We need a heated sample changer for density meters. Our service crews run oil labs on customers' sites, and somebody has to stand there feeding the meter one hot vial at a time. I want to load thirty 20 mL vials in the evening and find thirty results in the morning. Waxes and heavy oils have to stay at up to 80 °C until they enter the meter's heated duct, and it should be ready to run within two hours of switching on. The meter can't draw its own sample, so the changer delivers it, then washes the path with white spirit and isopropanol from our 1 L GL45 bottles and dries it. Nothing may overflow with nobody there, and no vial may be pushed down with more than 60 N.

The vials are our stock ones: 27.5 mm across, 27 mm slit-diaphragm caps, 57 to 62 mm tall with the cap on. The meter's duct plugs into a 76 mm socket on the left, centred 270 mm above the bench. The sample line is 3 mm tube, and meter and computer each use a nine-pin serial lead. Everything, bottles and waste included, has to fit 750 mm of bench width and 800 mm of depth, under a shelf at 600 mm. Keep the set under 40 kg empty, and at 230 V and 380 W, because site sockets are shared. The rooms are ventilated.

We'll build sixty a year ourselves. Our shop does sheet metal and machining, has no money for moulds or press tools, and puts one fitter with hand tools on each machine. An operator must be able to clear up a spill without calling a technician. Price it in the middle of the market: solid, but nothing for show.

The designer's answer:

Three things shape this machine: thirty hot vials, a path that stays hot to the meter, and solvents near mains heaters with nobody in the room. The loads are small. The worst is 60 N down on one vial, so that is what I size the mechanics for.

**Getting thirty vials under one needle**

A 5 by 6 rack at 38 mm pitch would be compact, but the needle would need about 150 by 190 mm of travel and would drag its sample tube along inside the heat. I put the vials on a ring of 180 mm radius instead. That gives 37.6 mm pitch, so 7.6 mm of metal is left between 30 mm holes in the lid disc. The table turns and the needle stays beside the meter's outlet.

A 60 N push at 180 mm is 10.8 N m on the spindle. Its two 6001 bearings stand 54 mm apart between centres, so each sees about 200 N, light work against a static rating of some 2.4 kN. The 12 mm stainless spindle is stressed to 32 × 10,800 / (π × 12³) = 64 MPa.

A NEMA 17 stepper drives the table 6:1 by a toothed belt, 40 full steps to a vial. If all 7 kg of loaded table sat at the vial radius, reaching 30°/s in 0.2 s would take 0.23 × 0.52 / 0.2 = 0.6 N m. The drive is rated at 1 N m. Two fork sensors read a slotted disc for step and home. There is no brake, so holding current keeps the place.

**Heat without slip rings**

A heater on the table would need slip rings among solvent vapours, or a hot cable that winds up and has to be unwound. I keep it still: a 220 W mat under an aluminium ring with a channel in it, in which the vial block turns. The gaps are 2 mm at the sides and 1.5 mm below. The price is a weak coupling, which I estimate at 3.3 W/K, so the block needs about 70 min to reach 80 °C while a thermostat limits the ring to 120 °C. A sprung thermocouple slides on the block itself, so the controller holds the block's own temperature.

The pockets are closed and the channel has no hole in it, so a spill stays where it can be wiped up. With the vials out, the operator takes off the centre nut and disc, puts the fingers of both hands through two slots in the block and lifts it about 33 mm. It then clears the trough's rim by 1.5 mm and passes about 3 mm under the nozzle tray's screw heads.

Needle, sample valve and outlet sit in a heated box with 8 mm silicone foam on most walls and a double window. About 0.3 m² at 3 W/m²K and 60 K over the room loses some 55 W, so I fit a 100 W finned heater with a fan.

**One motor for the needle**

The needle must rise from the vial, cross 46 mm and go down into a rinse port. Two driven slides would do it, but with two motors, and one wrong sequence bends the needle. I use passive slides on 8 mm rods, with a roller in an inverted-U slot in a 5 mm steel plate. A forked crank pushes a second roller on the same pin, so the needle can't go sideways while it is down.

The needle stands 63.5 mm in front of the crank's roller. At 60 N that is 3.8 N m, taken by two bushes in line on each rod at 17 mm centres: about 112 N a bush.

A sprung collar on the needle seals on the cap, and air pumped in above the sample drives it up the needle. Suction would draw bubbles out of hot oil, and an in-line pump would need washing too. The spring is 1 mm wire, 11 mm mean diameter and 9 coils, so about 0.73 N/mm. It presses with 17 to 21 N over the range of cap heights and 25 N at most. On a 10 mm sealing circle 17 N holds about 2 bar, against the pump's 1 bar.

The needle's body is held by a ball detent meant to let go at 35 N, and 25 + 35 makes the 60 N limit. At the bottom of the vial stroke the crank turns force into torque at (23² + 41²) / 23 = 96 mm. Sealing at 21 N takes 2.0 N m of the worm motor's 3.5, and the worm holds it without a brake. A needle blocked right at the bottom would need about 5.4 N m to break free, above the rating and the 5 N m peak. The motor may stall there first. The vial is safe either way, but a technician has to clear it. A softer plunger must bring the release down to about 25 N, which needs 46 × 0.096 = 4.4 N m.

**Keeping wet from live**

A steel wall divides the console. Supply, boards and inlet are on one side. Waste valve, rinse port and drains are on the other, over drained pans. Only air tubes and wires enter the electrics bay. The heater controllers have a case of their own, partly under the table. Two full bottles and thirty vials make 2.6 L of waste at most. The can holds 3.5 L, and a float stops the run at 3 L.

**Making sixty a year**

Covers and frames are laser-cut and folded steel, 1.2 to 2 mm, powder-coated or zinc-plated. The trough shell and its lid are spun, which needs only a former. The heat ring is sand-cast in A356 and machined, because cutting it from plate would turn 11 kg into 3 kg. The vial block is milled from plate, wasteful as that is, since it is machined all over anyway. Spindle, posts, collar and rinse port are turned from 303 stainless. Cam plate and crank are C45. Motors, pumps, valves, bearings, rods, heaters, controllers and glassware are bought.

Main-board plugs differ in series or number of ways, except the two serial leads, which share one pin-out. The tubes are 3 × 2 mm PFA, but for the 6 × 4 mm drains of tray and pans, and the needle's own makes a free loop in the box.

The fitter builds console and tower first. The table is built aside on its own three feet, slides in from the right onto two pilot pins, and is held by four M4 screws. A removable corner of the box gives access to the nozzle, and a side panel to the boards.

**Check against the brief**

- Thirty vials, 57 to 62 mm capped: met; 56 to 62.5 mm passes under the tray and seals.
- Thirty results by morning: not shown; a full cycle must be timed with the buyer's meter.
- 80 °C up to the duct: to be tested. The tower's covers are not insulated, so their loss must be worked out and foam added if needed.
- Ready in two hours: to be tested. I expect about 70 min, plus 25 min after loading; a cold vial is then still 2 to 3 K short, so the wait must grow to 35 min, which leaves under 1 K.
- Washing and drying: to be tested. Solvent reaches 40 mm of needle and a full vial wets 37, so an overfilled vial leaves a dirty band.
- No overflow: met by volume, 2.6 L into 3.5 L.
- Safe to run overnight with nobody there: missed, until the exhaust described below is worked out and fitted.
- 60 N on a vial: to be tested; 25 + 35 N leaves nothing to spare, so the softer plunger's release must be measured.
- Duct, sample tube, serial leads and bottles: met, with a 76 mm socket at 270 mm, 3 mm tube, two nine-pin sockets and two 1 L GL45 bottles.
- Space: met, about 670 wide, 727 deep and 500 high in 750 × 800 × 600 mm.
- Mass: met, 35.7 of 40 kg by estimate.
- 230 V, 380 W: not shown; the 9 W to spare on paper rest on estimates, so the draw must be measured. Heaters and box fan take 220 + 100 + 10 = 330 W, which leaves 50 W for the console and the heater controllers while both heaters are full on. Sampling needs about 35 W, 19 W of it for the pump and two valves and some 16 W for table motor, boards, controllers and supply losses, which makes 365 W. Washing the meter's path adds a solvent valve and pump, so up to 371 W. A 240 W mat would pass the limit by 11 W. It would reach 80 °C in about an hour; with some 60 W lost on the way, the smaller mat heats with 160 W instead of 180 W and takes 68 min. If the draw is too high, a 200 W mat takes about 77 min.
- Shop limits: met on tooling, with one casting pattern and some formers but no moulds or press tools; casting and circuit boards go to outside shops. Clinch nuts, pins and bearings need a press before the fitter's hand tools.
- Spill cleared by the operator: met, once the block has cooled.
- Price: not costed; parts and hours are still to be priced.

Some trade-offs remain. The machine is not explosion-protected, so it depends on the ventilated room. At night nobody notices if that fails, so before release box, tower and waste can must be piped to the room's exhaust, with a flow switch that cuts heaters, motors and solvent pump. The box heater has 45 W to spare, which warms about 2 m³/h of fresh air, so it must still be checked that this clears the vapour of a leak. Also to be worked out are the hose connections on box and tower, the flow at which the switch trips, and a circuit that cuts both the console and the power unit, which have separate mains leads. The buyer must say whether every site has an exhaust to join. The model doesn't yet have the exhaust piping or the flow switch. White spirit can craze the polycarbonate panes, which unscrew; they and the door must become toughened glass. Lifting out the heat ring means cutting a bead of silicone.

design.py (build123d, millimetres) builds the pieces and their assembly, and ends with product, the parts list, where each made piece names the folder of its shop programs. Its other words: bodies: what moves as one, the first standing still; joins: how the copies of a body hold; joints: a tree, each at 0 in the pose drawn; after: joints that move first; stops: copies that meet at the end of a range; loops: pins that close a linkage; couples: gears, screws, belts and cables; followers: pushed along until they touch; springs: their two ends; cables: drawn only; order: each copy with the way it comes from, and how far; show: about six seconds of the product at work; along: threaded on before the wire is fixed; bends: pressed aside as the other moves; yearly: how many are made in a year; spec: the ratings, loads, sizes and flows of such a product; drives: what moves each axis; tools: tool points with their payload. Part 1 of 5:

FILE: design.py
"""Heated sample changer for thirty 20 mL vials, with its heater power unit and two solvent bottles.

The origin lies on the bench under the table's axis. Sheet pieces of the main unit are drawn in that frame.
"""
import math

from build123d import *


# Sheet; every inside bend radius is one thickness
COVER_T, CASE_T, FRAME_T = 1.2, 1.5, 2
SEAM = 0.2  # gap where two walls meet
EDGE_BREAK = 0.3  # on the cut edges of covers and of the vial disc: chamfered, tumbled or brushed, and left undrawn
FOAM_T = 8  # insulation of the heated box
PITCH = {2.5: 0.45, 3: 0.5, 4: 0.7, 5: 0.8, 6: 1, 8: 1.25}
CLEAR = {2.5: 2.9, 3: 3.4, 4: 4.5, 8: 8.4}
CLOSE_HOLES = {"cross channel": 4.2}  # its two screws also level the trough under the vial block
CLINCH_HOLE = {3: 4.2, 4: 5.4}
GLAND_HOLE = 12.2  # M12 x 1.5
GROMMETS = {"small": (8, 5, COVER_T), "lead": (8, 5, CASE_T), "middle": (12, 8, FRAME_T), "large": (20, 15, CASE_T)}  # hole, bore, groove
LEAD_IN, MOUTH, SLIP = 0.5, 0.3, 0.03  # chamfers of ends and of reamed holes; clearance of a slip fit, off the shaft
SEAT_PLAY, SHAFT_GRIP, END_FLOAT = 0.02, 0.005, 0.5  # bearing seats H7, shafts k5; room beside an outer ring that floats
DOWEL_D, DOWEL_L = 2, 6

# Console
CON_LEFT, CON_RIGHT, CON_FRONT = -380, -198, -185
CON_REAR = 205
CON_FLOOR, CON_SEAM, CON_LIP, CON_TOP = 10, 105, 114, 226
CON_CHEEK = 96  # lower edge of the cover on the right
BASE_LEFT, BASE_RIGHT = CON_LEFT + COVER_T, CON_RIGHT - COVER_T
FLOOR_TOP, DECK_UNDER = CON_FLOOR + CASE_T, CON_TOP - COVER_T
BAY_FRONT, BAY_LEFT = -97, -259  # recess for the trough and the tower
BELT_NOTCH = (31, 26)  # half width and sill of the way for motor and belt
BAY_WAY, TOWER_WAY = (22, 174), (150, 186)  # only wires pass the bay wall, and above the valve pan
HATCH_Y, HATCH_Z, HATCH_LAND = (-122, 182), (42, 168), 14  # service panel in the left wall
FEET = [(-365, -170), (-365, 182), (-216, -70), (-216, 182)]

# Heated box
BOX_FRONT, BOX_REAR = -105, 115
BOX_BOTTOM, BOX_KNEE, BOX_TOP, BOX_RIDGE = 228, 410, 500, 10
WINDOW_X, WINDOW_Z = (-356, -169), (250, 376)
DOOR_X, DOOR_Z, DOOR_T = (-375, -151), (230, 394), 3
DOOR_SCREWS, WASHER_T = [(-263, 381), (-263, 243)], 0.5
SKIRT_LEFT, SKIRT_TOP = -274, 386
SKIRT_TAB, SKIRT_LOW, SKIRT_NOTCH = (-197, -168), 171, 194
HOOD_RIGHT, HOOD_FRONT, HOOD_BOTTOM = -48, 24, 400
HOOD_FLANGE, HOOD_SCREWS, HOOD_VENTS = 13.5, (412, 484), range(-125, -60, 10)
OUTLET_AT, OUTLET_D, OUTLET_H = (-50, 270), 100, 11
OUTLET_SOCKET, OUTLET_RING, OUTLET_SCREWS, OUTLET_WAY = 76, 44, (30, 150, 270), 24
OUTLET_LOCK, RETURN_WAY = 138, (-12, 338)  # bearing of the lock screw; the meter's return tube loops into the wall above the collar
FAN_AT, FAN_HOLE, FAN_EARS, FAN_WAY = (69, 447), 60, 39, (89, 410)
HEATER_X, HEATER_L, HEATER_HALF, HEATER_MOUTH = -218, 100, 31, 16  # on the fan's axis
HEATER_POSTS, HEATER_CUTOUT, HEATER_EARTH = (-38, 22), 14, -40  # along it
GUARD_HALF, GUARD_RISE, GUARD_POSTS, RESET_HOLE = (28, 30), 20, (-20, 20), 4  # over the box's cut-out
LINER_X, LINER_Y, LINER_TOP = (-369, -259), (-95, 21.5), 388
LINER_FLOOR = DECK_UNDER + 12
LINER_POSTS = [(-357, -78), (-278, -78), (-357, 0), (-313, 0)]
PARTITION_T, PANE_T, PANE_TOP = 6, 2, 372
PANE_X = {"left": (-352, -257.5), "right": (-255, -174)}
PANE_SCREWS, PANE_SCREW_Z = (-335, -280), WINDOW_Z[0] + 7  # above the sill, so that the left pane comes out through the window
DECK_WAY = (-322, 62)  # air tubes and wires rise into the box here
BOX_WAY, BOX_PROBE_WAY, BOX_TUBE_WAY = (-300, 322), (-288, 290), (-290, 255)  # heater cable, probe lead and wet tubes in the back
BACK_EARTH = (-346, 312)
TERMINALS_AT, TERMINALS_SPAN, TERMINALS_W, TERMINALS_H, TERMINALS_EAR, TERMINALS_ENTRY = (-318, 372), 74, 20, 20, 5, 11
POLES = range(-28, 29, 8)  # four for earth, two for neutral, the heater's live and the fan's
TIE_FLANGE, TIE_REAR, TIE_SIDE = 20, [(x, 124) for x in (-243, -163)], [(-158, y) for y in (44, 84)]  # the box is screwed to the tower's top
DRYER_AT = (-335, 160)
BOX_FOOT_SCREWS = [(x, BOX_REAR - 14) for x in (-362, -305)]
BAY_SCREWS = [(BAY_LEFT - 8, y) for y in (-60, 70)]
SKIRT_HOLES = [(-164, 383), (-153, 383), (-168, 202)]

# Keypad, in the plane of the console's slope
SLOPE = math.degrees(math.atan2(CON_TOP - CON_LIP, BOX_FRONT - CON_FRONT))
KEYPAD_X, KEYPAD_UP, KEYPAD_SIZE, KEYPAD_T = -288, 70, (96, 97), 0.5
KEY_SIZE, KEY_PITCH, KEY_MIDDLE = (23, 14.5), (25, 17), -14.5
DISPLAY_SIZE, DISPLAY_UP = (80, 16), 28.5
DISPLAY_HOLES = [(x, DISPLAY_UP + y) for x in (-54, 54) for y in (-14.5, 14.5)]  # 20 x 2 module
PANEL_BOARD, PANEL_DEPTH, BOARD_T = (124, 104), 16, 1.6
PANEL_POSTS = [(x, y) for x in (-43, 43) for y in (-43, 3)]
KEYS = [(i * KEY_PITCH[0], KEY_MIDDLE + j * KEY_PITCH[1]) for j in (1, 0, -1) for i in (-1, 0, 1)]

# Table
VIALS, VIAL_RING, VIAL_D, VIAL_HOLE = 30, 180, 27.5, 30
VIAL_BOTTOM, CAP_TOP, CAP_D, CAP_H = 130, 188, 27, 15
DISC_R, DISC_TOP, DISC_T = 203, 166, 3
BLOCK_R, BLOCK_BOTTOM, BLOCK_TOP, WEB_BOTTOM = (164, 196), 127.5, 156, 151
POCKET_D, FUNNEL, WEB_GROOVE = 28.5, 1.5, (8, 1.5)  # the groove passes the lid's screws
GRIP_SLOT, GRIP_Y = (70, 24), 64  # four fingers of each hand hook under the block's web, in the lid's basin
BOSS_R, BOSS_RING = 48, 39
BOSS_SCREWS = (60, 180, 300)
TROUGH_R, TROUGH_BOTTOM, TROUGH_TOP, TROUGH_CORNER = 217, 113, 159, 3
RIM_INNER, RIM_T, RIM_BLEND, RIM_SPIGOT, RIM_FIT = 200.5, 6, 1.5, 4, (209, TROUGH_R - CASE_T - 0.5)
RING_R, CHANNEL_R = (100, 151, 206), (BLOCK_R[0] - 2, BLOCK_R[1] + 2)  # flange, inner wall, outer wall
RING_BOTTOM, RING_FLOOR, RING_TOP, INNER_TOP, RING_DRAFT = 120, 126, 151, 148, 1.5
GASKET_W, GASKET_T, GASKET_GAP = 4, 3, 2  # sponge, squeezed by a third, on both walls of the channel
CLAMP_D, RING_CLAMPS, CLAMP_TURNS = 6.6, 107, range(10, 360, 90)  # the casting is screwed down here to be milled
MAT_R, MAT_T, MAT_LEADS = (162, 198), 1.3, 216  # the 1.5 mat as its recess squeezes it; bearing of its leads
MAT_SCREWS = [(r, a) for r, start in ((157, 0), (202.5, 30)) for a in range(start, 360, 60)]  # blind, under the channel's walls
CUTOUT_SPAN, CUTOUT_RING, CUTOUT_TURNS, CUTOUT_LEADS = 24, 132, (198, 224), (4, -24, 9)  # cut-out and limit thermostat
RING_EARTH, MAT_WAY = (-75, -78), 142
WAY_HOLES = {"cable": 24, "mat": 12, "probe": 8}  # in the ring's flange
TROUGH_FLOOR, TROUGH_FOAM = TROUGH_BOTTOM + CASE_T, 3
LID_RING, LID_SCREWS, LID_TOP = 158, range(30, 360, 60), INNER_TOP + CASE_T
BASIN_R, BASIN_FLOOR, NECK_D, NECK_TOP = 95, 127.5, (20, 24), 135  # holds 200 mL
TROUGH_WAY, PROBE_AT, PROBE_L, BAND_R = (-44, -118), (4, -130), 14, 4
PROBE_TRAVEL, PROBE_PRESS = 2, 1  # stroke of the probe's plunger, and how far the block's web pushes it in
WEEP_D, WEEP_RING, WEEP_TURNS = 5, 150, (105, MAT_LEADS, 285)
POSTS = [(62.5, -102), (62.5, 102), (-120, 0)]
BEAM_END, BEAM_HALF, BEAM_BOTTOM, BEAM_TOP, BEAM_EAR = 50, 85, 17, 60, 108
BEAM_SCREWS, BEAM_WINDOW = [(-182, 47), (-22, 30)], (-171, -131, -60, 60)
BEAM_FOOT, PILOTS, PILOT_D = (-170, 20), [(s * (BEAM_EAR - 9), 36) for s in (-1, 1)], 4
BEND_PLAY = 1  # each way in the rear ear's slots, for the four bends between the ears
LEAF_FOOT, LEAF_T, LEAF_W, LEAF_FREE = (-42, -28), 0.5, 8, 5  # earthing spring under the spindle
CROSS_W, CROSS_H, CROSS_HALF, CROSS_TOP = 25, 33, 114, 43
FOOT_R, FOOT_H, FOOT_BLEND, LEG_BOTTOM = 13, 6, 4, 12
SPINDLE_D, SPINDLE_ENDS, SPINDLE_COLLAR, SPINDLE_LAND, FLANGE_BOTTOM = 12, (26, 174), 137, 160.5, 145
SPINDLE_SCREWS, FLAT_DEPTH = (31, 47.9, 140.5), 0.5  # pulley, index hub, drive flange
RACK_PIN_D, RACK_PIN_TOP, RACK_NUT = 8.2, 181, (19, 9)
PIN_LAND, PIN_SLOT = (9, 2.5), 10.5  # only the pin's foot fits, in a radial slot, so the block can't wedge on it
HOUSING_TOP, HOUSING_D, HOUSING_RING, HOUSING_PILOT = 122, 36, 25, 32
HOUSING_SCREWS, INDEX_SCREWS = range(45, 360, 90), (60, 180, 300)
INDEX_R, INDEX_Z, INDEX_RING, INDEX_T, INDEX_DOWEL = 47, 50.8, 11, 1, 120
INDEX_SENSORS = [(90, 40), (270, 35)]  # bearing and nose radius of the step and home sensors
BELT_PITCH, BELT_TEETH, PULLEY_TEETH, BELT_Z = 2, 310, (120, 20), 40
BELT_SPAN = 237.9  # closes the 620 mm belt
NEMA_PITCH, STEPPER_LENGTH = 31, 34  # NEMA 17

# Nozzle tower; the path is an inverted U about TOWER_X
ARCH_R, ARCH_Z = 23, 307
TOWER_X, TOWER_HALF = -VIAL_RING - ARCH_R, 54.5
RINSE_X, NOZZLE_Z = TOWER_X - ARCH_R, 264
RINSE_END, VIAL_END = 250, 236  # heights of the holder at the ends of the cam's slot
TOWER_FACE, TOWER_TOP, TOWER_LIP, FACE_SLOT = 30, 392, 370, 9
TONGUE_FOOT, TONGUE_LAP, TONGUE_SCREWS = VIAL_END - FACE_SLOT / 2, 11, (-5, 5)
TOWER_LEFT, TOWER_RIGHT = TOWER_X - TOWER_HALF, TOWER_X + TOWER_HALF
BOX_RIGHT = TOWER_RIGHT + 2 * COVER_T
TRAY_Z, TRAY_TOP, TRAY_RIM, PORT_TOP = 194, 197, 202, 200  # capped vials of 56 to 62.5 pass under it and are sealed
TRAY_Y, TRAY_WALL, TRAY_DRAIN = (-90, -79, 24, 27), 2.5, (-245, -40)  # faces of its front and rear wall
ISLAND_X, ISLAND_HALF, ISLAND_TOP, STRIP_HOLE, STRIP_SEAT, STRIP_T = (-211, -165), 15, 198.5, 17, 26, 1.5
PAN_X, PAN_Y, PAN_Z, PAN_FLOOR, PAN_WALLS, PAN_DRAIN = (-255, -152), (172, CON_REAR - CASE_T), (196.5, 208.5), 3, (2, 5), (-240, 180)
SUMP_X, SUMP_Y, SUMP_Z, SUMP_DRAIN = (BAY_LEFT + CASE_T, -219), (-50, 92), (108, 118), (-243, 113.5)  # the valve pan
TRAY_SCREWS, ROD_SCREW = (35, 49), 13.5
SLIDE_Y, SLIDE_HALF, SLIDE_DEPTH = 42, 22.5, 20
ROD_D, ROD_Z, ROD_SPAN, ROD_PLAY, BUSH_D, BUSH_L = 8, (208, 376), 13, 1, 15, 17
SHUTTLE_Z, SHUTTLE_SEAT, LIFT_Z = (-10, 18), 9, (-9, 2 * BUSH_L - 9)  # about their rod and pin
CHEEK_T, CHEEK_TOP = 8, 386
CHEEK_X = TOWER_HALF - CHEEK_T / 2
CHEEK_FACE_SCREWS, CHEEK_CAM_SCREWS, CHEEK_SIDE_SCREWS = (222, 356), (240, 340), (275, 367)
CAM_Y, CAM_T, CAM_SLOT, CAM_BOTTOM = 54, 5, 13.1, 197.5
CRANK_Z, CRANK_Y, CRANK_T, CRANK_R, CRANK_HALF, CRANK_HUB = 281, 60, 8, 53, 12, 14
BEARING_Y, BEARING_T, BEARING_LIP, BEARING_PLATE = 70, 16, 1.5, (96, 126)
PILLARS, FRAME_PILLARS = [[(s * x, z) for s in (-1, 1) for z in (-55, 55)] for x in (40, 26)]  # about the crank
SPIGOT_D, SPIGOT_L, SPIGOT_GRIP, PILLAR_SINK = 7, 3, 0.02, 1.5
FRAME_Y, FRAME_FLANGE, FRAME_TOP = 106, 135, TOWER_TOP - COVER_T
FRAME_WAYS = {"sensors": (-240, 360), "solvent": (-222, 172), "tray": (-236, 156), "waste": (-242, 135), "pan": SUMP_DRAIN}
HUB_PIN, KEY_W, KEY_FLOOR, KEYWAY = 99.5, 4, 3.5, 7.8  # parallel key 4 x 4
WORM_HOLES = [(x, z) for x in (-15, 15) for z in (-13, 35)]  # about the crank
VANE_Y, VANE_RING, VANE_DOWEL = 92.2, 10.5, 140
FLAG_R, FLAG_HALF, FINGER, END_SENSOR_R = 33, 4, (13, 16), 28  # the vane's outer track, in degrees from the crank
SECTOR_R, SECTOR, SIDE_SENSOR_R = 26, (-145, 20), 21  # its inner track
LIGHT_INSET, RUN_ON = 2, 4  # from a fork sensor's nose to its light; from where the nozzle stops to the end of the cam's slot
PILLAR_SHORT = BEARING_Y - CAM_Y - CAM_T
PIN_D, PIN_FRONT, PIN_REAR, HOLDER_PIN, CROSS_PIN = 6, 14.5, 66, 20.5, (2, 14)
HOLDER_HALF, HOLDER_R, HOLDER_REAR, SLEEVE_D, SLEEVE_TOP = 7, 10, 26, 10, 37
SHANK_D, SHANK_END, DIMPLE_D, DIMPLE_UP = 8, -15, 2.8, 0.2  # the plunger's ball bears on the dimple's lower flank
PORT_DEPTH, PORT_LEAD, FERRULE = 10, 1.5, 4  # M6 flat-bottom ports: depth, and what the tap stops short of the floor
NUT_L, LONG_NUT_L = 16, 30
COLLAR_D, COLLAR_NOSE, COLLAR_TOP, COLLAR_PORT, COLLAR_PORT_DEPTH, COLLAR_TURN = 24, 10, 23, 17.5, 9, 225
SEAL_D, SEAL_BORE, SEAL_T, SEAL_LIP = 12, 8, 3, 0.3
PORT_BOTTOM, PORT_BODY, PORT_FLANGE, PORT_SCREWS, WELL_D, WELL_MOUTH, WELL_DEPTH = 129, 12.5, 26, (-10, 10), 5, 7.5, 56.5
PORT_INLET = 190  # solvent washes 40 of the needle, and a full vial wets 37
GUIDE_Y, GUIDE_L, COLLAR_FREE, COLLAR_PUSH = 9, 50, 2, 20.5
NEEDLE_D, NEEDLE_BORE, NEEDLE_TIP, NEEDLE_TOP = 3, 2, -104, 27  # about the holder
SPRING_WIRE, SPRING_D, SPRING_COILS, SPRING_FREE, SPRING_FITTED = 1, 12, 9, 46, 33  # 17 to 22 N on cap or port
SPRING_FOOT = COLLAR_TOP + 1
KNOB_AT = (150, 326)
SOLVENT_WAYS = [(172, 358), (172, 276)]
TOWER_VALVES, SOLVENT_PUMP_AT = [(-178, 318), (-178, 240)], (-234, 350)  # two solvents
MANIFOLD_AT, BOX_MANIFOLD_AT = (-222, 270), (-314, 340)  # for solvents, and for air
VIAL_SENSOR_X, VIAL_SENSOR_H = -206, 17

# Valves and pumps
SAMPLE_VALVE, SAMPLE_TURN, SAMPLE_POSTS, SAMPLE_RISE = (-302, -45), 42, 11, 16
BOX_VALVES = [(-344, 294), (-289, 285)]  # drying air and vent, on the liner's back wall
LINER_EARTH, LINER_PROBE = (-336, 316), (-322, 316)  # side by side above the drying valve
WASTE_VALVE = (62, 135)  # on the wet side of the bay wall
VALVE_SPAN = 14
PUMP_AT, PUMP_HOLE, PUMP_PITCH = (-325, 165), 39, 50
AIR_PUMP_AT, AIR_PUMP_SPAN = (-325, 66), 40
PUMP_PORTS = {  # M6 flat-bottom, in bosses: mouths, the way out and the boss's length
    "roller": ([(x, 34, 13) for x in (14, -14)], (0, 1, 0), 16), "air": ([(16, y, 43) for y in (7, -7)], (0, 0, 1), 8), "solvent": ([(x, -38, 19) for x in (-7, 7)], (0, -1, 0), 8),
}
SUPPLY_AT, SUPPLY_HOLES = (-323, 135), (74, 62)
MAIN_AT, MAIN_BOARD, MAIN_RISE = (-322, -62), (100, 170), 8
MAIN_PLUGS = {  # headers, from the board's middle
    "supply": (30, 76), "serial 1": (-30, 76), "serial 2": (-15, 76), "air pump": (0, 76), "pump": (13, 76),
    "box valves": (-43, 58), "waste valve": (-43, 30), "tower valves": (-43, 15), "waste level": (-43, -40),
    "nozzle motor": (43, 58), "table motor": (43, 20), "crank sensors": (43, -18), "table sensors": (43, -38), "vial sensor": (43, -56), "panel": (0, -76),
}
PANEL_PLUG = (0, 20)  # under the panel board
PANEL_WIRES = ("+5V", "GND", "SCL", None, "SDA", None, "STOP", None, "+5V", "GND")
MAIN_POSTS = [(x, y) for x in (-45, 45) for y in (-80, 0, 80)]
INLET_AT, MAINS_SWITCH_AT, EARTH_AT = (-356, 84), (-356, 118), (-325, 78)  # rear wall, under the closed deck and far from the wet tower
PUMP_WAY, WASTE_WAY = (PUMP_AT[0] + 9, 106), (PAN_DRAIN[0], 112)  # rear wall
SERIAL_AT, SERIAL_SPAN, SERIAL_CUT = [(-286, 76), (-286, 100)], 25, (20.5, 11.4)  # D-sub of shell size 1, mounted from behind
INLET_CUT, ROCKER_CUT = (27.5, 32), (19.2, 13)  # IEC C14 with fuse; 21 x 15 rocker

# Heater power unit, from its front left corner on the bench
UNIT_AT, UNIT_W, UNIT_D, UNIT_H, UNIT_FOOT = (76, -178), 195, 390, 105, 5
CONTROLLERS, CONTROLLER_CUT = [(64, 66), (141, 66)], 45  # 1/16 DIN
UNIT_SWITCH = (170, 23)
UNIT_SCREWS = (60, 195, 330)  # under the table and low on the right
UNIT_SIDE = {"heater": (38, 90), "probe": (16, 90), "earth": (11, 78)}
UNIT_REAR = {"heater": (30, 60), "probe": (60, 60), "inlet": (160, 55), "earth": (160, 20)}
PROBE_CUT = (16.2, 8.2)  # miniature thermocouple socket
RELAYS, RELAY_SPAN, SINK_H = [(62.5, 170), (139.5, 170)], 47.6, 36
STRIP_AT, STRIP_SPAN = (100, 300), 70

BOTTLES, BOTTLE_D, BOTTLE_H = [(-26, 345), (83, 345)], 95, 267
CAN_X, CAN_Y, CAN_H, CAN_WALL = (-380, -100), (270, 510), 62, 2  # flat, so that tray and pans drain into it
WASTE_AT, CAN_NECK, CAN_TOP, CAN_CAP, FLOAT_TRIP = (WASTE_WAY[0], 320), 60, 76, 80, 48  # the float trips at 3 L
WASTE_PORTS = [(22.5 + 45 * k, d) for k, d in enumerate((10, 3, 3, 3, 3, 6, 6, 6))]  # the vent and seven tubes
WASTE_RING = 18
TAG_TURNS, TAG_LEAN, TAG_REACH = (-50, -62), 16, 32

BEARINGS = {"6001": (12, 17.1, 28, 8), "6801": (12, 14.9, 21, 5), "686": (6, 8.2, 13, 5)}  # bore, inner ring, outside, width
X, Y, Z = Vector(1, 0, 0), Vector(0, 1, 0), Vector(0, 0, 1)
CUT = Mode.SUBTRACT


def polar(r, angle, z=None):
    point = (r * math.cos(math.radians(angle)), r * math.sin(math.radians(angle)))
    return point if z is None else (*point, z)


def facing(at, way, x=None):
    """A place whose z axis points along way."""
    way = Vector(way)
    return Plane(at, x or (Y if abs(way.X) > 0.9 else X - way * way.X), way).location


def crank_angle(x, z):
    """The crank's bearing from upright, clockwise from the front, when the holder stands at x, z."""
    return math.degrees(math.atan2(x - TOWER_X, z - CRANK_Z))


CRANK_POSE = crank_angle(RINSE_X, NOZZLE_Z)
CRANK_ENDS = crank_angle(RINSE_X, RINSE_END), crank_angle(-VIAL_RING, VIAL_END)
# The flag's edge stops the crank, and it stays in the end's fork up to the end of the cam's slot; a finger, 12 degrees before, slows the crank to a creep.
# The sector fills the middle fork from the top of the arch to the vial's end, so the three always tell the way out.
CRANK_MARKS = [crank_angle(RINSE_X, RINSE_END + RUN_ON) - FLAG_HALF, SECTOR[1], crank_angle(-VIAL_RING, VIAL_END + RUN_ON) + FLAG_HALF]


def bearing(angle):
    return Vector(math.sin(math.radians(angle)), 0, math.cos(math.radians(angle)))


def on_crank(angle, y):
    """A place on the crank's axis: z points to the rear, x along that bearing."""
    return facing((TOWER_X, y, CRANK_Z), Y, bearing(angle))


KEYPAD = Pos(KEYPAD_X, CON_FRONT, CON_LIP) * Rot(SLOPE, 0, 0) * Pos(0, KEYPAD_UP, 0)
KEYPAD_WAY = Plane(KEYPAD).z_dir
OUTLET = facing((CON_LEFT, *OUTLET_AT), -X, Y)
UNIT = Pos(*UNIT_AT, 0)
CHANNEL = facing((BEAM_END + CROSS_W / 2, 0, CROSS_TOP), -Z, Y)
NOZZLE = Pos(RINSE_X, 0, NOZZLE_Z)
COLLAR = Pos(RINSE_X, 0, PORT_TOP)
SAMPLE = Pos(*SAMPLE_VALVE, LINER_FLOOR + CASE_T + SAMPLE_RISE) * Rot(0, 0, SAMPLE_TURN)
SPINDLE_SENSORS = [Rot(0, 0, a) * Pos(r, 0, BEAM_TOP - FRAME_T) * Rot(180, 0, 0) for a, r in INDEX_SENSORS]
CRANK_SENSORS = [on_crank(a, BEARING_Y + BEARING_T) * Pos(r, 0, 0) for a, r in zip(CRANK_MARKS, (END_SENSOR_R, SIDE_SENSOR_R, END_SENSOR_R))]
SENSOR_EARS = [(20, -9.5), (20, 9.5)]


def at(place, *point):
    """Where a point of a piece lies once the piece is placed."""
    return tuple((place * Pos(*point)).position)


# Screws by what they fasten: (size, the way they are driven, the pieces they pass, the sheet that holds their clinch nuts and how far
# its far face lies from the seat, their seats). Set screws, and screws on what turns or slides, are fitted with thread lock.
B3x5, B3x6, B3x8, B3x10, B3x12, B3x16 = [("ISO7380", 3, n) for n in (5, 6, 8, 10, 12, 16)]
B25x4, B25x6, B4x6, B4x8 = [("ISO7380", d, n) for d, n in ((2.5, 4), (2.5, 6), (4, 6), (4, 8))]
C3x10, C4x8, C4x20, C4x30 = [("ISO4762", d, n) for d, n in ((3, 10), (4, 8), (4, 20), (4, 30))]
P3x8, S3x4, S3x6, S4x6 = ("ISO7045", 3, 8), ("ISO4026", 3, 4), ("ISO4026", 3, 6), ("ISO4026", 4, 6)
BEAM_UNDER, CHEEKS = BEAM_TOP - FRAME_T, (TOWER_X - CHEEK_X, TOWER_X + CHEEK_X)
SHUTTLE_FRONT, HEATER_GAP = SLIDE_Y - SLIDE_DEPTH / 2, BOX_REAR - CASE_T - FAN_AT[0] - HEATER_HALF
HEATER = Pos(HEATER_X, *FAN_AT)
GUARD = HEATER * facing((0, -HEATER_HALF, 0), -Y)
CUT_OUTS = [*(Rot(0, 0, a) * Pos(CUTOUT_RING, 0, RING_FLOOR) * Rot(0, 0, 180) for a in CUTOUT_TURNS), GUARD * Pos(HEATER_CUTOUT, 0, 0) * Rot(0, 0, -90)]
CUTOUT_EARS = [(s * CUTOUT_SPAN / 2, 0, 0.8) for s in (-1, 1)]
TERMINALS = facing((TERMINALS_AT[0], BOX_REAR - CASE_T, TERMINALS_AT[1]), -Y)
LUG_T, STAR_T = 0.8, 0.5
EARTH_T = LUG_T + STAR_T  # each earth screw has a serrated washer on its lug
SCREWS = {
    "feet": (B4x8, Z, [], ("Console base", 4 + CASE_T), [(x, y, CON_FLOOR - 4) for x, y in FEET]),
    "supply": (B3x5, Z, ["Console base"], None, [(SUPPLY_AT[0] + i * SUPPLY_HOLES[0] / 2, SUPPLY_AT[1] + j * SUPPLY_HOLES[1] / 2, CON_FLOOR) for i in (-1, 1) for j in (-1, 1)]),
    "air pump": (B3x6, Z, ["Console base"], None, [(AIR_PUMP_AT[0] + i * AIR_PUMP_SPAN / 2, AIR_PUMP_AT[1], CON_FLOOR) for i in (-1, 1)]),
    "main board": (B3x6, -Z, [], None, [(MAIN_AT[0] + x, MAIN_AT[1] + y, CON_FLOOR + MAIN_RISE + BOARD_T) for x, y in MAIN_POSTS]),
    "pump": (B3x6, -Y, [], ("Console base", 3 + CASE_T), [(PUMP_AT[0] + i * PUMP_PITCH / 2, CON_REAR + 3, PUMP_AT[1] + j * PUMP_PITCH / 2) for i in (-1, 1) for j in (-1, 1)]),
    "leak pan": (B3x6, -Y, ["Console base"], None, [(x, CON_REAR, PAN_Z[1] - 4.5) for x in (-246, -210)]),
    "console earth": (B4x6, Y, [], ("Console base", EARTH_T + CASE_T), [(EARTH_AT[0], CON_REAR - CASE_T - EARTH_T, EARTH_AT[1])]),
    **{f"beam {side}": (C4x8, -X, ["Beam"], ("Console base", CASE_T + FRAME_T), [(BASE_RIGHT + FRAME_T, y, z + s * 12) for s in (-1, 1)])
       for side, (y, z) in zip(("front", "rear"), PILOTS)},
    "beam foot": (B4x8, Z, [], ("Beam floor", 4 + CASE_T), [(*BEAM_FOOT, BEAM_BOTTOM - 4)]),
    "beam floor front": (B3x6, Y, ["Beam"], ("Beam floor", CASE_T + FRAME_T), [(x, -BEAM_HALF, z) for x, z in BEAM_SCREWS]),
    "beam floor rear": (B3x6, -Y, ["Beam"], ("Beam floor", CASE_T + FRAME_T), [(x, BEAM_HALF, z) for x, z in BEAM_SCREWS]),
    "cross channel": (B4x8, X, ["Beam", "Cross channel"], None, [(BEAM_END - FRAME_T, y, 29) for y in (-65, 65)]),
    "left post": (B4x8, Z, ["Beam"], None, [(*POSTS[2], BEAM_UNDER)]),
    "housing": (B4x8, Z, ["Beam"], None, [polar(HOUSING_RING, a, BEAM_UNDER) for a in HOUSING_SCREWS]),
    "earthing spring": (B3x5, -Z, ["Earthing spring"], ("Beam floor", LEAF_T + CASE_T), [(sum(LEAF_FOOT) / 2, 0, BEAM_BOTTOM + CASE_T + LEAF_T)]),
    "index disc": (B3x6, -Z, [], None, [polar(INDEX_RING, a, INDEX_Z + INDEX_T) for a in INDEX_SCREWS]),
    "index hub": (S3x6, -X, [], None, [(11.5, 0, SPINDLE_SCREWS[1])]),
    "index sensors": (B3x8, Z, [], ("Beam", 3 + FRAME_T), [at(place, x, y, 3) for place in SPINDLE_SENSORS for x, y in SENSOR_EARS]),
    "table motor": (B3x6, Z, [], None, [(-BELT_SPAN + i * NEMA_PITCH / 2, j * NEMA_PITCH / 2, BEAM_UNDER) for i in (-1, 1) for j in (-1, 1)]),
    "table pulley": (S4x6, -X, [], None, [(11.5, 0, SPINDLE_SCREWS[0])]),
    "motor pulley": (S3x4, -X, [], None, [(6 - BELT_SPAN, 0, BELT_Z + 8)]),
    "drive flange": (S4x6, -X, [], None, [(11.5, 0, SPINDLE_SCREWS[2])]),
    "heater mat": (B3x6, Z, ["Clamp ring"], None, [polar(r, a, RING_BOTTOM - CASE_T) for r, a in MAT_SCREWS]),
    "table cut-out": (B3x5, -Z, [], None, [at(place, *ear) for place in CUT_OUTS[:2] for ear in CUTOUT_EARS]),
    "table earth": (B4x6, -Z, [], None, [(*RING_EARTH, RING_FLOOR + EARTH_T)]),
    "trough": (C4x20, -Z, [], None, [(x, y, RING_FLOOR) for x, y in POSTS]),
    "rack boss": (B25x6, -Z, ["Vial disc"], None, [polar(BOSS_RING, a, DISC_TOP) for a in BOSS_SCREWS]),
    "trough lid": (B3x6, -Z, ["Trough lid"], None, [polar(LID_RING, a, LID_TOP) for a in LID_SCREWS]),
    "frame foot": (B4x8, Z, ["Console base"], ("Tower frame", CASE_T + FRAME_T), [(x, FRAME_Y + 14, CON_FLOOR) for x in (-244, -216)]),
    "frame side": (B4x8, -X, ["Console base"], ("Tower frame", CASE_T + FRAME_T), [(BASE_RIGHT, y, z) for y in (140, 190) for z in (35, 92)]),
    "bay rear": (B3x6, X, ["Bay wall"], ("Tower frame", CASE_T + FRAME_T), [(BAY_LEFT, FRAME_Y + 17, z) for z in (125, 205)]),
    "bay side": (B3x6, -X, ["Bay wall"], ("Console base", 2 * CASE_T), [(BASE_RIGHT + CASE_T, y, 85) for y in (-60, 60)]),
    "waste valve": (B3x6, X, ["Bay wall"], None, [(BAY_LEFT, WASTE_VALVE[0], WASTE_VALVE[1] + i * VALVE_SPAN / 2) for i in (-1, 1)]),
    "valve pan": (B3x6, X, ["Bay wall"], None, [(BAY_LEFT, y, SUMP_Z[1] - 3.5) for y in (SUMP_Y[0] + 20, SUMP_Y[1] - 20)]),
    "lift rods": (S3x6, Y, [], None, [(RINSE_X + i * ROD_SPAN, SHUTTLE_FRONT, z) for i in (-1, 1) for z in (ROD_Z[0] + ROD_SCREW, ROD_Z[1] - ROD_SCREW)]),
    "shift rods": (S3x6, Y, [], None, [(x, SLIDE_Y - ROD_D / 2 - 6, z) for x in CHEEKS for z in ROD_Z]),
    "rollers": (B3x6, -Y, [], None, [(RINSE_X, PIN_REAR + 0.5, NOZZLE_Z)]),
    "cheeks": (C3x10, -Y, ["Cam plate"], None, [(x, CAM_Y + CAM_T, z) for x in CHEEKS for z in CHEEK_CAM_SCREWS]),
    "vane": (B3x5, Y, [], None, [at(on_crank(CRANK_POSE, VANE_Y), 0, s * VANE_RING, 0) for s in (-1, 1)]),
    "crank": (S4x6, bearing(CRANK_POSE), [], None, [at(on_crank(CRANK_POSE, CRANK_Y), -13.5, 0, CRANK_T / 2)]),
    "crank sensors": (B3x8, -Y, [], None, [at(place, x, y, 3) for place in CRANK_SENSORS for x, y in SENSOR_EARS]),
    "worm motor": (B4x8, Y, ["Tower frame"], None, [(TOWER_X + x, FRAME_Y, CRANK_Z + z) for x, z in WORM_HOLES]),
    "pillars": (C4x30, -Y, [], None, [(TOWER_X + x, BEARING_Y + BEARING_T - PILLAR_SINK, CRANK_Z + z) for x, z in PILLARS]),
    "frame pillars": (B4x8, -Y, ["Tower frame"], None, [(TOWER_X + x, FRAME_Y + FRAME_T, CRANK_Z + z) for x, z in FRAME_PILLARS]),
    "face plate": (B3x6, Y, ["Face plate"], None, [(x, TOWER_FACE - CASE_T, z) for x in CHEEKS for z in CHEEK_FACE_SCREWS]),
    "tongue": (B25x4, Y, ["Tongue"], None, [(TOWER_X + x, TOWER_FACE - 2 * CASE_T, TONGUE_FOOT + TONGUE_LAP / 2) for x in TONGUE_SCREWS]),
    "drip tray": (B3x8, Z, [], None, [(x, y, TRAY_Z) for x in CHEEKS for y in TRAY_SCREWS]),
    "rinse port": (B3x6, Z, [], None, [(RINSE_X + x, 0, TRAY_Z) for x in PORT_SCREWS]),
    "vial sensor": (B3x10, -Z, [], None, [(VIAL_SENSOR_X, s * 7.5, ISLAND_TOP) for s in (-1, 1)]),
    "right pane": (B3x6, Y, ["Right pane"], None, [(x, TRAY_Y[0] - PANE_T, (TRAY_Z + TRAY_RIM) / 2) for x in (-240, -189)]),
    "tower valves": (B3x6, -Y, ["Tower back"], None, [(x + i * VALVE_SPAN / 2, CON_REAR, z) for x, z in TOWER_VALVES for i in (-1, 1)]),
    "solvent pump": (B3x6, -Y, ["Tower back"], None, [(SOLVENT_PUMP_AT[0], CON_REAR, SOLVENT_PUMP_AT[1] + s * AIR_PUMP_SPAN / 2) for s in (-1, 1)]),
    "manifold": (B3x6, -Y, ["Tower back"], None, [(MANIFOLD_AT[0], CON_REAR, MANIFOLD_AT[1] + s * 6) for s in (-1, 1)]),
    "tower right": (B3x5, -X, ["Tower cover"], ("Tower frame", COVER_T + FRAME_T), [(TOWER_RIGHT + COVER_T, FRAME_FLANGE - 10, z) for z in (215, 372)]),
    "tower lip": (B3x5, X, ["Tower cover"], ("Tower frame", COVER_T + FRAME_T), [(TOWER_LEFT - COVER_T, FRAME_FLANGE - 10, TOWER_LIP + 8)]),
    "tower left": (B3x5, X, ["Tower side"], ("Tower frame", COVER_T + FRAME_T), [(TOWER_LEFT - COVER_T, FRAME_FLANGE - 10, z) for z in (245, 340)]),
    "tower back right": (B3x5, -X, ["Tower cover"], ("Tower back", COVER_T + CASE_T), [(TOWER_RIGHT + COVER_T, CON_REAR - 10, z) for z in (245, 372)]),
    "tower back left": (B3x5, X, ["Tower side"], ("Tower back", COVER_T + CASE_T), [(TOWER_LEFT - COVER_T, CON_REAR - 10, z) for z in (245, 360)]),
    "display": (B25x6, KEYPAD_WAY, [], None, [at(KEYPAD, x, y, -PANEL_DEPTH - BOARD_T) for x, y in DISPLAY_HOLES]),
    "panel board": (B3x6, KEYPAD_WAY, [], None, [at(KEYPAD, x, y, -PANEL_DEPTH - BOARD_T) for x, y in PANEL_POSTS]),
    "cover left": (B3x5, X, ["Console cover"], ("Console base", COVER_T + CASE_T), [(CON_LEFT, y, 32) for y in (-60, 60, 180)]),
    "cover right": (B3x5, -X, ["Console cover"], ("Console base", COVER_T + CASE_T), [(CON_RIGHT, -125, 108)]),
    "cover rear": (B3x5, -Z, ["Console cover"], ("Console base", COVER_T + CASE_T), [(x, CON_REAR - 9, CON_TOP) for x in (-365, -280)]),
    "cover bay": (B3x5, -Z, ["Console cover"], ("Bay wall", COVER_T + CASE_T), [(x, y, CON_TOP) for x, y in BAY_SCREWS]),
    "service panel": (B3x5, X, ["Service panel"], ("Console base", COVER_T + CASE_T),
                      [(CON_LEFT, y, z) for y in (HATCH_Y[0] + HATCH_LAND / 2, HATCH_Y[1] - HATCH_LAND / 2) for z in (HATCH_Z[0] + 20, HATCH_Z[1] - 20)]),
    "box back": (B3x5, -Z, ["Box back"], ("Console cover", COVER_T + CASE_T), [(x, y, CON_TOP + CASE_T) for x, y in BOX_FOOT_SCREWS]),
    "box tie rear": (B4x8, -Z, ["Box back", "Tower cover"], ("Tower frame", CASE_T + COVER_T + FRAME_T), [(x, y, TOWER_TOP + CASE_T) for x, y in TIE_REAR]),
    "box tie side": (B4x6, -Z, ["Box back"], ("Tower cover", CASE_T + COVER_T), [(x, y, TOWER_TOP + CASE_T) for x, y in TIE_SIDE]),
    "box terminals": (B3x10, Y, [], ("Box back", TERMINALS_EAR + CASE_T), [at(TERMINALS, s * TERMINALS_SPAN / 2, 0, TERMINALS_EAR) for s in (-1, 1)]),
    "fan": (B3x6, -X, [], ("Box back", CASE_T + FRAME_T), [(BOX_RIGHT + FRAME_T, FAN_AT[0], FAN_AT[1] + s * FAN_EARS) for s in (-1, 1)]),
    "hood front": (B3x5, X, ["Box back"], ("Hood", 2 * CASE_T), [(BOX_RIGHT - CASE_T, HOOD_FRONT + 8, z) for z in HOOD_SCREWS]),
    "hood rear": (B3x5, X, ["Box back"], ("Hood floor", 2 * CASE_T), [(BOX_RIGHT - CASE_T, BOX_REAR - 8, z) for z in HOOD_SCREWS]),
    "box heater": (B3x8, -Y, ["Box back"], None, [(HEATER_X + x, BOX_REAR, FAN_AT[1]) for x in HEATER_POSTS]),
    "box cut-out": (B3x5, Y, [], None, [at(CUT_OUTS[2], *ear) for ear in CUTOUT_EARS]),
    "guard": (B3x6, Y, ["Cut-out guard"], None, [at(GUARD, 0, y, GUARD_RISE + CASE_T) for y in GUARD_POSTS]),
    "heater earth": (B4x6, Y, [], None, [at(HEATER, HEATER_EARTH, -HEATER_HALF - EARTH_T, 0)]),
    "back earth": (B4x6, Y, [], ("Box back", EARTH_T + CASE_T), [(BACK_EARTH[0], BOX_REAR - CASE_T - EARTH_T, BACK_EARTH[1])]),
    "liner": (B3x6, -Z, ["Liner"], None, [(x, y, LINER_FLOOR + CASE_T) for x, y in LINER_POSTS]),
    "partition": (B3x10, -Y, ["Liner"], None, [(LINER_X[1] - PARTITION_T / 2, LINER_Y[1], z) for z in (255, 370)]),
    "sample valve": (B3x6, Z, ["Liner"], None, [at(SAMPLE, s * SAMPLE_POSTS, 0, -SAMPLE_RISE - CASE_T) for s in (-1, 1)]),
    "box valves": (B3x6, -Y, ["Liner"], None, [(x + i * VALVE_SPAN / 2, LINER_Y[1], z) for x, z in BOX_VALVES for i in (-1, 1)]),
    "box manifold": (B3x6, -Y, ["Liner"], None, [(BOX_MANIFOLD_AT[0], LINER_Y[1], BOX_MANIFOLD_AT[1] + s * 6) for s in (-1, 1)]),
    "box probe": (B3x5, Y, [], ("Liner", LUG_T + CASE_T), [(LINER_PROBE[0], LINER_Y[1] - CASE_T - LUG_T, LINER_PROBE[1])]),
    "box earth": (B4x6, Y, [], ("Liner", EARTH_T + CASE_T), [(LINER_EARTH[0], LINER_Y[1] - CASE_T - EARTH_T, LINER_EARTH[1])]),
    "left pane": (B3x5, Y, ["Left pane"], ("Liner", PANE_T + CASE_T), [(x, LINER_Y[0] - PANE_T, PANE_SCREW_Z) for x in PANE_SCREWS]),
    "outlet": (B3x8, -X, ["Box cover"], None, [at(OUTLET, *polar(OUTLET_RING, a, -COVER_T)) for a in OUTLET_SCREWS]),
    "duct lock": (B3x16, -Vector(0, *polar(1, -OUTLET_LOCK)), [], None, [at(OUTLET, *polar(OUTLET_D / 2, OUTLET_LOCK, OUTLET_H / 2))]),
    "box left": (B3x5, X, ["Box cover"], ("Box back", COVER_T + CASE_T), [(CON_LEFT, BOX_REAR - 17, z) for z in (250, 475)]),
    "box top": (B3x5, -Y, ["Box cover"], ("Box back", COVER_T + CASE_T), [(x, BOX_REAR + COVER_T, BOX_TOP - 9) for x in (-350, -175)]),
    "skirt": (B3x8, -X, ["Skirt", "Tower cover"], None, [(BOX_RIGHT, SLIDE_Y, z) for z in CHEEK_SIDE_SCREWS]),
    "door top": (P3x8, Y, ["Door"], ("Box cover", WASHER_T + DOOR_T + COVER_T), [(DOOR_SCREWS[0][0], BOX_FRONT - DOOR_T - WASHER_T, DOOR_SCREWS[0][1])]),
    "door bottom": (P3x8, Y, ["Door"], ("Skirt", WASHER_T + DOOR_T + COVER_T), [(DOOR_SCREWS[1][0], BOX_FRONT - DOOR_T - WASHER_T, DOOR_SCREWS[1][1])]),
    "heat sinks": (B3x6, -Z, [], ("Unit case", 3 + CASE_T), [at(UNIT, x, y + s * 46, UNIT_FOOT + CASE_T + 3) for x, y in RELAYS for s in (-1, 1)]),
    "relays": (B4x8, -Z, [], None, [at(UNIT, x, y + s * RELAY_SPAN / 2, UNIT_FOOT + CASE_T + SINK_H + 3) for x, y in RELAYS for s in (-1, 1)]),
    "terminal strip": (B3x12, -Z, [], ("Unit case", 7.5 + CASE_T), [at(UNIT, STRIP_AT[0] + s * STRIP_SPAN / 2, STRIP_AT[1], UNIT_FOOT + CASE_T + 7.5) for s in (-1, 1)]),
    "unit earth": (B4x6, X, [], ("Unit case", EARTH_T + CASE_T), [at(UNIT, -EARTH_T, *UNIT_SIDE["earth"])]),
    "inlet earth": (B4x6, Y, [], ("Unit case", EARTH_T + CASE_T), [at(UNIT, UNIT_REAR["earth"][0], UNIT_D - CASE_T - EARTH_T, UNIT_REAR["earth"][1])]),
    "lid top": (B3x5, -Z, ["Unit lid"], ("Unit case", 2 * CASE_T), [at(UNIT, 9, y, UNIT_H) for y in UNIT_SCREWS]),
    "lid side": (B3x5, -X, ["Unit lid"], ("Unit case", 2 * CASE_T), [at(UNIT, UNIT_W, y, UNIT_FOOT + 11) for y in UNIT_SCREWS]),
}

# Places of the press-in hardware, by the sheet that takes it
CLINCH_NUTS = {d: [(nut[0], name, facing(Vector(seat) + way * nut[1], way)) for name, (size, way, _, nut, seats) in SCREWS.items() if nut and size[1] == d for seat in seats]
               for d in CLINCH_HOLE}
MAIN_STANDOFFS = [Pos(MAIN_AT[0] + x, MAIN_AT[1] + y, CON_FLOOR) for x, y in MAIN_POSTS]
LINER_STANDOFFS = [Pos(x, y, DECK_UNDER) for x, y in LINER_POSTS]
PANEL_STANDOFFS = [KEYPAD * Pos(x, y) * Rot(180, 0, 0) for x, y in PANEL_POSTS]


# Features; each adds to or cuts from the part that is being built
def rectangle(u0, u1, v0, v1, radius=0):
    return [(u0, v0, radius), (u1, v0, radius), (u1, v1, radius), (u0, v1, radius)]


def centred(u, v, width, height, radius=0):
    return rectangle(u - width / 2, u + width / 2, v - height / 2, v + height / 2, radius)


def inside(span, margin):
    return span[0] + margin, span[1] - margin


def slant(a, b, t):
    """The outline of a strip from a to b, t thick on its right."""
    a, b = Vector(a), Vector(b)
    across = (b - a).normalized().cross(Z) * t
    return [(p.X, p.Y) for p in (a, b, b + across, a + across)]


def wall(plane, start, t, outline, mode=Mode.ADD):
    """A flat from start to start + t along an axis ("x", "y", "z") or a place's z; a corner's third number is its radius."""
    planes = {"x": (Plane.YZ, 1), "y": (Plane.XZ, -1), "z": (Plane.XY, 1)}
    plane, sign = planes[plane] if isinstance(plane, str) else (Plane(plane), 1)
    with BuildSketch(plane.offset(sign * start)) as flat:
        Polygon(*(corner[:2] for corner in outline), align=None)
        for corner in outline:
            if len(corner) == 3 and corner[2]:
                fillet(flat.vertices().sort_by_distance((*corner[:2], 0))[0], corner[2])
    extrude(flat.sketch, amount=t, dir=plane.z_dir * sign, mode=mode)

def fold(a, b, u, v, t, clear=(0, 0), radius=None):
    """Bends the sharp corner from a to b, which its walls leave along u and v; clear is the relief beyond each end."""
    a, b, u, v = Vector(a), Vector(b), Vector(u).normalized(), Vector(v).normalized()
    along, middle, half = (b - a).normalized(), (u + v).normalized(), math.radians(u.get_angle(v)) / 2
    outer = t + (radius or t)
    setback, centre = outer / math.tan(half), a + middle * (outer / math.sin(half))
    ends = [a + way * setback for way in (u, v)]
    corner = Face(Wire.make_polygon([p - along * clear[0] for p in (a, ends[0], centre, ends[1])]))
    extrude(corner, amount=(b - a).length + sum(clear), dir=along, mode=CUT)
    inner = [end + (centre - end) * t / outer for end in ends]
    arcs = [Edge.make_three_point_arc(p[0], centre - middle * r, p[1]) for p, r in ((ends, outer), (inner, outer - t))]
    extrude(Face(Wire([*arcs, *(Edge.make_line(p, q) for p, q in zip(ends, inner))])), amount=(b - a).length, dir=along)


def block(x, y, z, mode=Mode.ADD):
    with Locations(tuple(sum(span) / 2 for span in (x, y, z))):
        Box(*(abs(b - a) for a, b in (x, y, z)), mode=mode)


def rod(start, way, d, length, mode=Mode.ADD):
    with Locations(facing(start, way)):
        Cylinder(d / 2, length, align=(Align.CENTER, Align.CENTER, Align.MIN), mode=mode)


def holes(starts, way, d, depth):
    with Locations(*(facing(start, way) for start in starts)):
        Cylinder(d / 2, depth, align=(Align.CENTER, Align.CENTER, Align.MIN), mode=CUT)


def reamed(starts, way, d, depth):
    """Fitting holes, with a lead-in at the mouth."""
    holes(starts, way, d, depth)
    with Locations(*(facing(start, way) for start in starts)):
        Cone(d / 2 + MOUTH, d / 2, MOUTH, align=(Align.CENTER, Align.CENTER, Align.MIN), mode=CUT)


def drilled(starts, way, d, depth):
    """Blind holes that end in a 118 degree point."""
    holes(starts, way, d, depth)
    with Locations(*(facing(Vector(start) + Vector(way) * depth, way) for start in starts)):
        Cone(d / 2, 0, d / 2 / math.tan(math.radians(59)), align=(Align.CENTER, Align.CENTER, Align.MIN), mode=CUT)


def tapped(starts, way, d, depth):
    """Blind threads, drilled three pitches deeper."""
    holes(starts, way, d, depth)
    drilled(starts, way, round(d - PITCH[d], 1), depth + 3 * PITCH[d])


def revolved(outline, mode=Mode.ADD):
    """Turns an outline of (r, z) about z; a corner's third number is its radius."""
    with BuildSketch(Plane.XZ) as section:
        Polygon(*(corner[:2] for corner in outline), align=None)
        for corner in outline:
            if len(corner) == 3 and corner[2]:
                fillet(section.vertices().sort_by_distance((*corner[:2], 0))[0], corner[2])
    revolve(section.sketch, Axis.Z, mode=mode)


def turned(start, steps, edge=LEAD_IN):
    """Diameters one after another up z, each as (d, z of its end), with the outer corners chamfered."""
    outline, sizes = [(0, start)], [0, *(d for d, _ in steps), 0]
    for (d, end), before, after in zip(steps, sizes, sizes[2:]):
        low, high = (edge if d - other > 2.5 * edge else 0 for other in (before, after))
        outline += [(d / 2 - low, start), (d / 2, start + low), (d / 2, end - high), (d / 2 - high, end)]
        start = end
    revolved(list(dict.fromkeys([*outline, (0, start)])))


def bored(start, steps, edge=LEAD_IN):
    """A bore right through, as turned() gives its diameters, with both mouths chamfered."""
    outline = [(0, start), (steps[0][0] / 2 + edge, start)]
    levels = [start + edge, *(end for _, end in steps[:-1]), steps[-1][1] - edge]
    for (d, _), low, high in zip(steps, levels, levels[1:]):
        outline += [(d / 2, low), (d / 2, high)]
    revolved(list(dict.fromkeys([*outline, (steps[-1][0] / 2 + edge, steps[-1][1]), (0, steps[-1][1])])), CUT)


def ring(d_in, d_out, low, high, mode=Mode.ADD):
    revolved([(d_in / 2, low), (d_out / 2, low), (d_out / 2, high), (d_in / 2, high)], mode)


def u_track(width, left_end, right_end):
    """The nozzle's inverted U as a slot, drawn in x and z."""
    with BuildSketch(Plane.XZ) as track:
        with Locations((TOWER_X, ARCH_Z)):
            Circle(ARCH_R + width / 2)
            Circle(ARCH_R - width / 2, mode=CUT)
            Rectangle(4 * ARCH_R, 2 * ARCH_R, align=(Align.CENTER, Align.MAX), mode=CUT)
        for x, end in ((TOWER_X - ARCH_R, left_end), (TOWER_X + ARCH_R, right_end)):
            with Locations((x, end)):
                Rectangle(width, ARCH_Z - end, align=(Align.CENTER, Align.MIN))
                Circle(width / 2)
    return track.sketch


def slots(plane, start, t, places, length, width, turn=90):
    """Round-ended slots through a wall, upright in its plane unless turned."""
    plane, sign = {"x": (Plane.YZ, 1), "y": (Plane.XZ, -1), "z": (Plane.XY, 1)}[plane]
    with BuildSketch(plane.offset(sign * start)) as cut:
        with Locations(*places):
            SlotOverall(length, width, rotation=turn)
    extrude(cut.sketch, amount=t, dir=plane.z_dir * sign, mode=CUT)


def screw_holes(piece, place=Location()):
    """The holes for screws and clinch nuts that SCREWS asks of a sheet piece."""
    for name, ((_, d, length), way, passed, nut, seats) in SCREWS.items():
        size = CLOSE_HOLES.get(name, CLEAR[d]) if piece in passed else CLINCH_HOLE[d] if nut and nut[0] == piece else None
        if size:
            holes([at(place.inverse(), *seat) for seat in seats], Plane(place).to_local_coords(place.position + way), size, length + 1)


def press_holes(places, d, t):
    with Locations(*places):
        Cylinder(d / 2, 2 * t, mode=CUT)


# Console
def make_console_base():
    t, left, right = CASE_T, BASE_LEFT, BASE_RIGHT
    front, rear, top = CON_FRONT + t + SEAM, CON_REAR - t - SEAM, CON_SEAM - SEAM
    (notch, sill), side, ear = BELT_NOTCH, CON_SEAM - 2, (-165, BAY_FRONT - 2, 120)
    frame = (HATCH_Y[0] - 6, HATCH_Z[1] + 4)
    with BuildPart() as base:
        wall("z", CON_FLOOR, t, rectangle(left, right, CON_FRONT, CON_REAR))
        wall("y", CON_FRONT, t, rectangle(left, right, CON_FLOOR, top))
        wall("y", CON_REAR - t, t, rectangle(left, right, CON_FLOOR, DECK_UNDER))
        wall("x", left, t, [(front, CON_FLOOR), (rear, CON_FLOOR), (rear, frame[1]), (*frame, 3), (frame[0], side), (front, side)])
        wall("x", left, t, rectangle(*inside(HATCH_Y, HATCH_LAND), *inside(HATCH_Z, HATCH_LAND), 5), CUT)
        wall("x", right - t, t, [(front, CON_FLOOR), (rear, CON_FLOOR), (rear, side), (notch, side), (notch, sill, 3), (-notch, sill, 3),
                                 (-notch, side), (ear[1], side), (ear[1], ear[2], 3), (ear[0], ear[2], 3), (ear[0], side), (front, side)])
        wall("z", DECK_UNDER - t, t, rectangle(left + 2 * t, BAY_LEFT - 2 * t, CON_REAR - 16, CON_REAR))
        for y, inward in ((CON_FRONT, Y), (CON_REAR, -Y)):
            fold((left + 2 * t, y, CON_FLOOR), (right - 2 * t, y, CON_FLOOR), inward, Z, t, (2 * t, 2 * t))
        for x, inward in ((left, X), (right, -X)):
            fold((x, CON_FRONT + 2 * t, CON_FLOOR), (x, CON_REAR - 2 * t, CON_FLOOR), inward, Z, t, (2 * t, 2 * t))
        fold((left + 2 * t, CON_REAR, DECK_UNDER), (BAY_LEFT - 2 * t, CON_REAR, DECK_UNDER), -Z, -Y, t, (2 * t, right - BAY_LEFT + 2 * t))
        # Mains inlet, switch, serial sockets, pump, tube ways and vents in the rear wall
        for place, size in ((INLET_AT, INLET_CUT), (MAINS_SWITCH_AT, ROCKER_CUT), *((place, SERIAL_CUT) for place in SERIAL_AT),
                            *((place, (SERIAL_SPAN + 3, 3)) for place in SERIAL_AT)):
            wall("y", CON_REAR - t, t, centred(*place, *size), CUT)
        holes([(PUMP_AT[0], CON_REAR, PUMP_AT[1])], -Y, PUMP_HOLE, t)
        holes([(x, CON_REAR, z) for x, z in (PUMP_WAY, WASTE_WAY)], -Y, GROMMETS["large"][0], t)
        slots("y", CON_REAR - t, t, [(x, 42) for x in range(-364, -280, 9)], 32, 3)
        slots("z", CON_FLOOR, t, [(x, 50) for x in range(-265, -215, 9)], 50, 3)
        slots("z", CON_FLOOR, t, [(x, 165) for x in range(-250, -230, 9)], 50, 3)  # the tower's foot drains here
        holes([(x, y, CON_FLOOR) for x, y, _ in SCREWS["table motor"][4]], Z, 8, t)  # ways for the key that sets the belt
        holes([(right, y, z) for y, z in PILOTS], -X, PILOT_D, t)
        press_holes(MAIN_STANDOFFS, CLINCH_HOLE[3], t)
        screw_holes("Console base")
    return base.part


def make_console_cover():
    t, inset = COVER_T, COVER_T + SEAM
    knee, ridge = Vector(0, CON_FRONT, CON_LIP), Vector(0, BOX_FRONT, CON_TOP)
    up = (ridge - knee).normalized()
    under = [inset * math.tan(math.radians(angle) / 2) for angle in (90 - SLOPE, SLOPE)]
    with BuildPart() as cover:
        wall("y", CON_FRONT, t, rectangle(CON_LEFT, CON_RIGHT - inset, CON_SEAM, CON_LIP))
        wall("x", CON_LEFT, CON_RIGHT - CON_LEFT, slant((CON_FRONT, CON_LIP), (BOX_FRONT, CON_TOP), t))
        wall("z", DECK_UNDER, t, [(CON_LEFT, BOX_FRONT), (CON_RIGHT - inset, BOX_FRONT), (CON_RIGHT - inset, BAY_FRONT), (BAY_LEFT, BAY_FRONT),
                                  (BAY_LEFT, CON_REAR), (CON_LEFT, CON_REAR)])
        wall("x", CON_LEFT, t, [(CON_REAR, CON_TOP), (CON_REAR, CON_FLOOR + 1, 2), (CON_FRONT, CON_FLOOR + 1, 2), (CON_FRONT, CON_SEAM - SEAM),
                                (CON_FRONT + inset, CON_SEAM - SEAM), (CON_FRONT + inset, CON_LIP - under[0]),
                                (BOX_FRONT + under[1], CON_TOP - inset), (BOX_FRONT + under[1], CON_TOP)])
        wall("x", BASE_RIGHT, t, [(CON_FRONT, CON_CHEEK), (BAY_FRONT, CON_CHEEK, 2), (BAY_FRONT, CON_TOP), (BOX_FRONT, CON_TOP), (CON_FRONT, CON_LIP)])
        fold(knee + X * CON_LEFT, knee + X * (CON_RIGHT - 2 * t), up, -Z, t, (0, 2 * t))
        fold(ridge + X * (CON_LEFT + 2 * t), ridge + X * (CON_RIGHT - 2 * t), -up, Y, t, (2 * t, 2 * t))
        fold((CON_LEFT, BOX_FRONT + 2 * t, CON_TOP), (CON_LEFT, CON_REAR, CON_TOP), X, -Z, t, (4 * t, 0))
        fold(knee + X * CON_RIGHT + up * t, ridge + X * CON_RIGHT - up * 2 * t, -X, -KEYPAD_WAY, t, (4 * t, 4 * t))
        # Corner reliefs, square to the sheet
        end = (ridge - knee).length - KEYPAD_UP
        wall(KEYPAD, -t, t, rectangle(CON_LEFT - KEYPAD_X, CON_LEFT - KEYPAD_X + 2 * t, end - 3.5, end), CUT)
        wall("y", CON_FRONT, t, rectangle(CON_RIGHT - 2 * t, CON_RIGHT - inset, CON_LIP - 4.5, CON_LIP), CUT)
        wall("z", DECK_UNDER, t, rectangle(CON_RIGHT - 2 * t, CON_RIGHT - inset, BOX_FRONT, BOX_FRONT + 4), CUT)
        for x, y in KEYS:
            wall(KEYPAD, -t, t, centred(x, y, KEY_SIZE[0] + 0.6, KEY_SIZE[1] + 0.6), CUT)
        wall(KEYPAD, -t, t, centred(0, DISPLAY_UP, DISPLAY_SIZE[0] + 3, DISPLAY_SIZE[1] + 3), CUT)
        wall("x", CON_LEFT, t, rectangle(*HATCH_Y, *HATCH_Z, 4), CUT)
        holes([(*DECK_WAY, DECK_UNDER)], Z, GROMMETS["large"][0], t)
        holes([(*DRYER_AT, DECK_UNDER)], Z, 12.5, t)
        press_holes(PANEL_STANDOFFS + LINER_STANDOFFS, CLINCH_HOLE[3], t)
        screw_holes("Console cover")
    return cover.part


def make_service_panel():
    """Lies flush in the console's left wall; both boards, the supply and all plugs are reached behind it."""
    with BuildPart() as panel:
        wall("x", CON_LEFT, COVER_T, rectangle(*inside(HATCH_Y, 0.6), *inside(HATCH_Z, 0.6), 3.4))
        screw_holes("Service panel")
    return panel.part
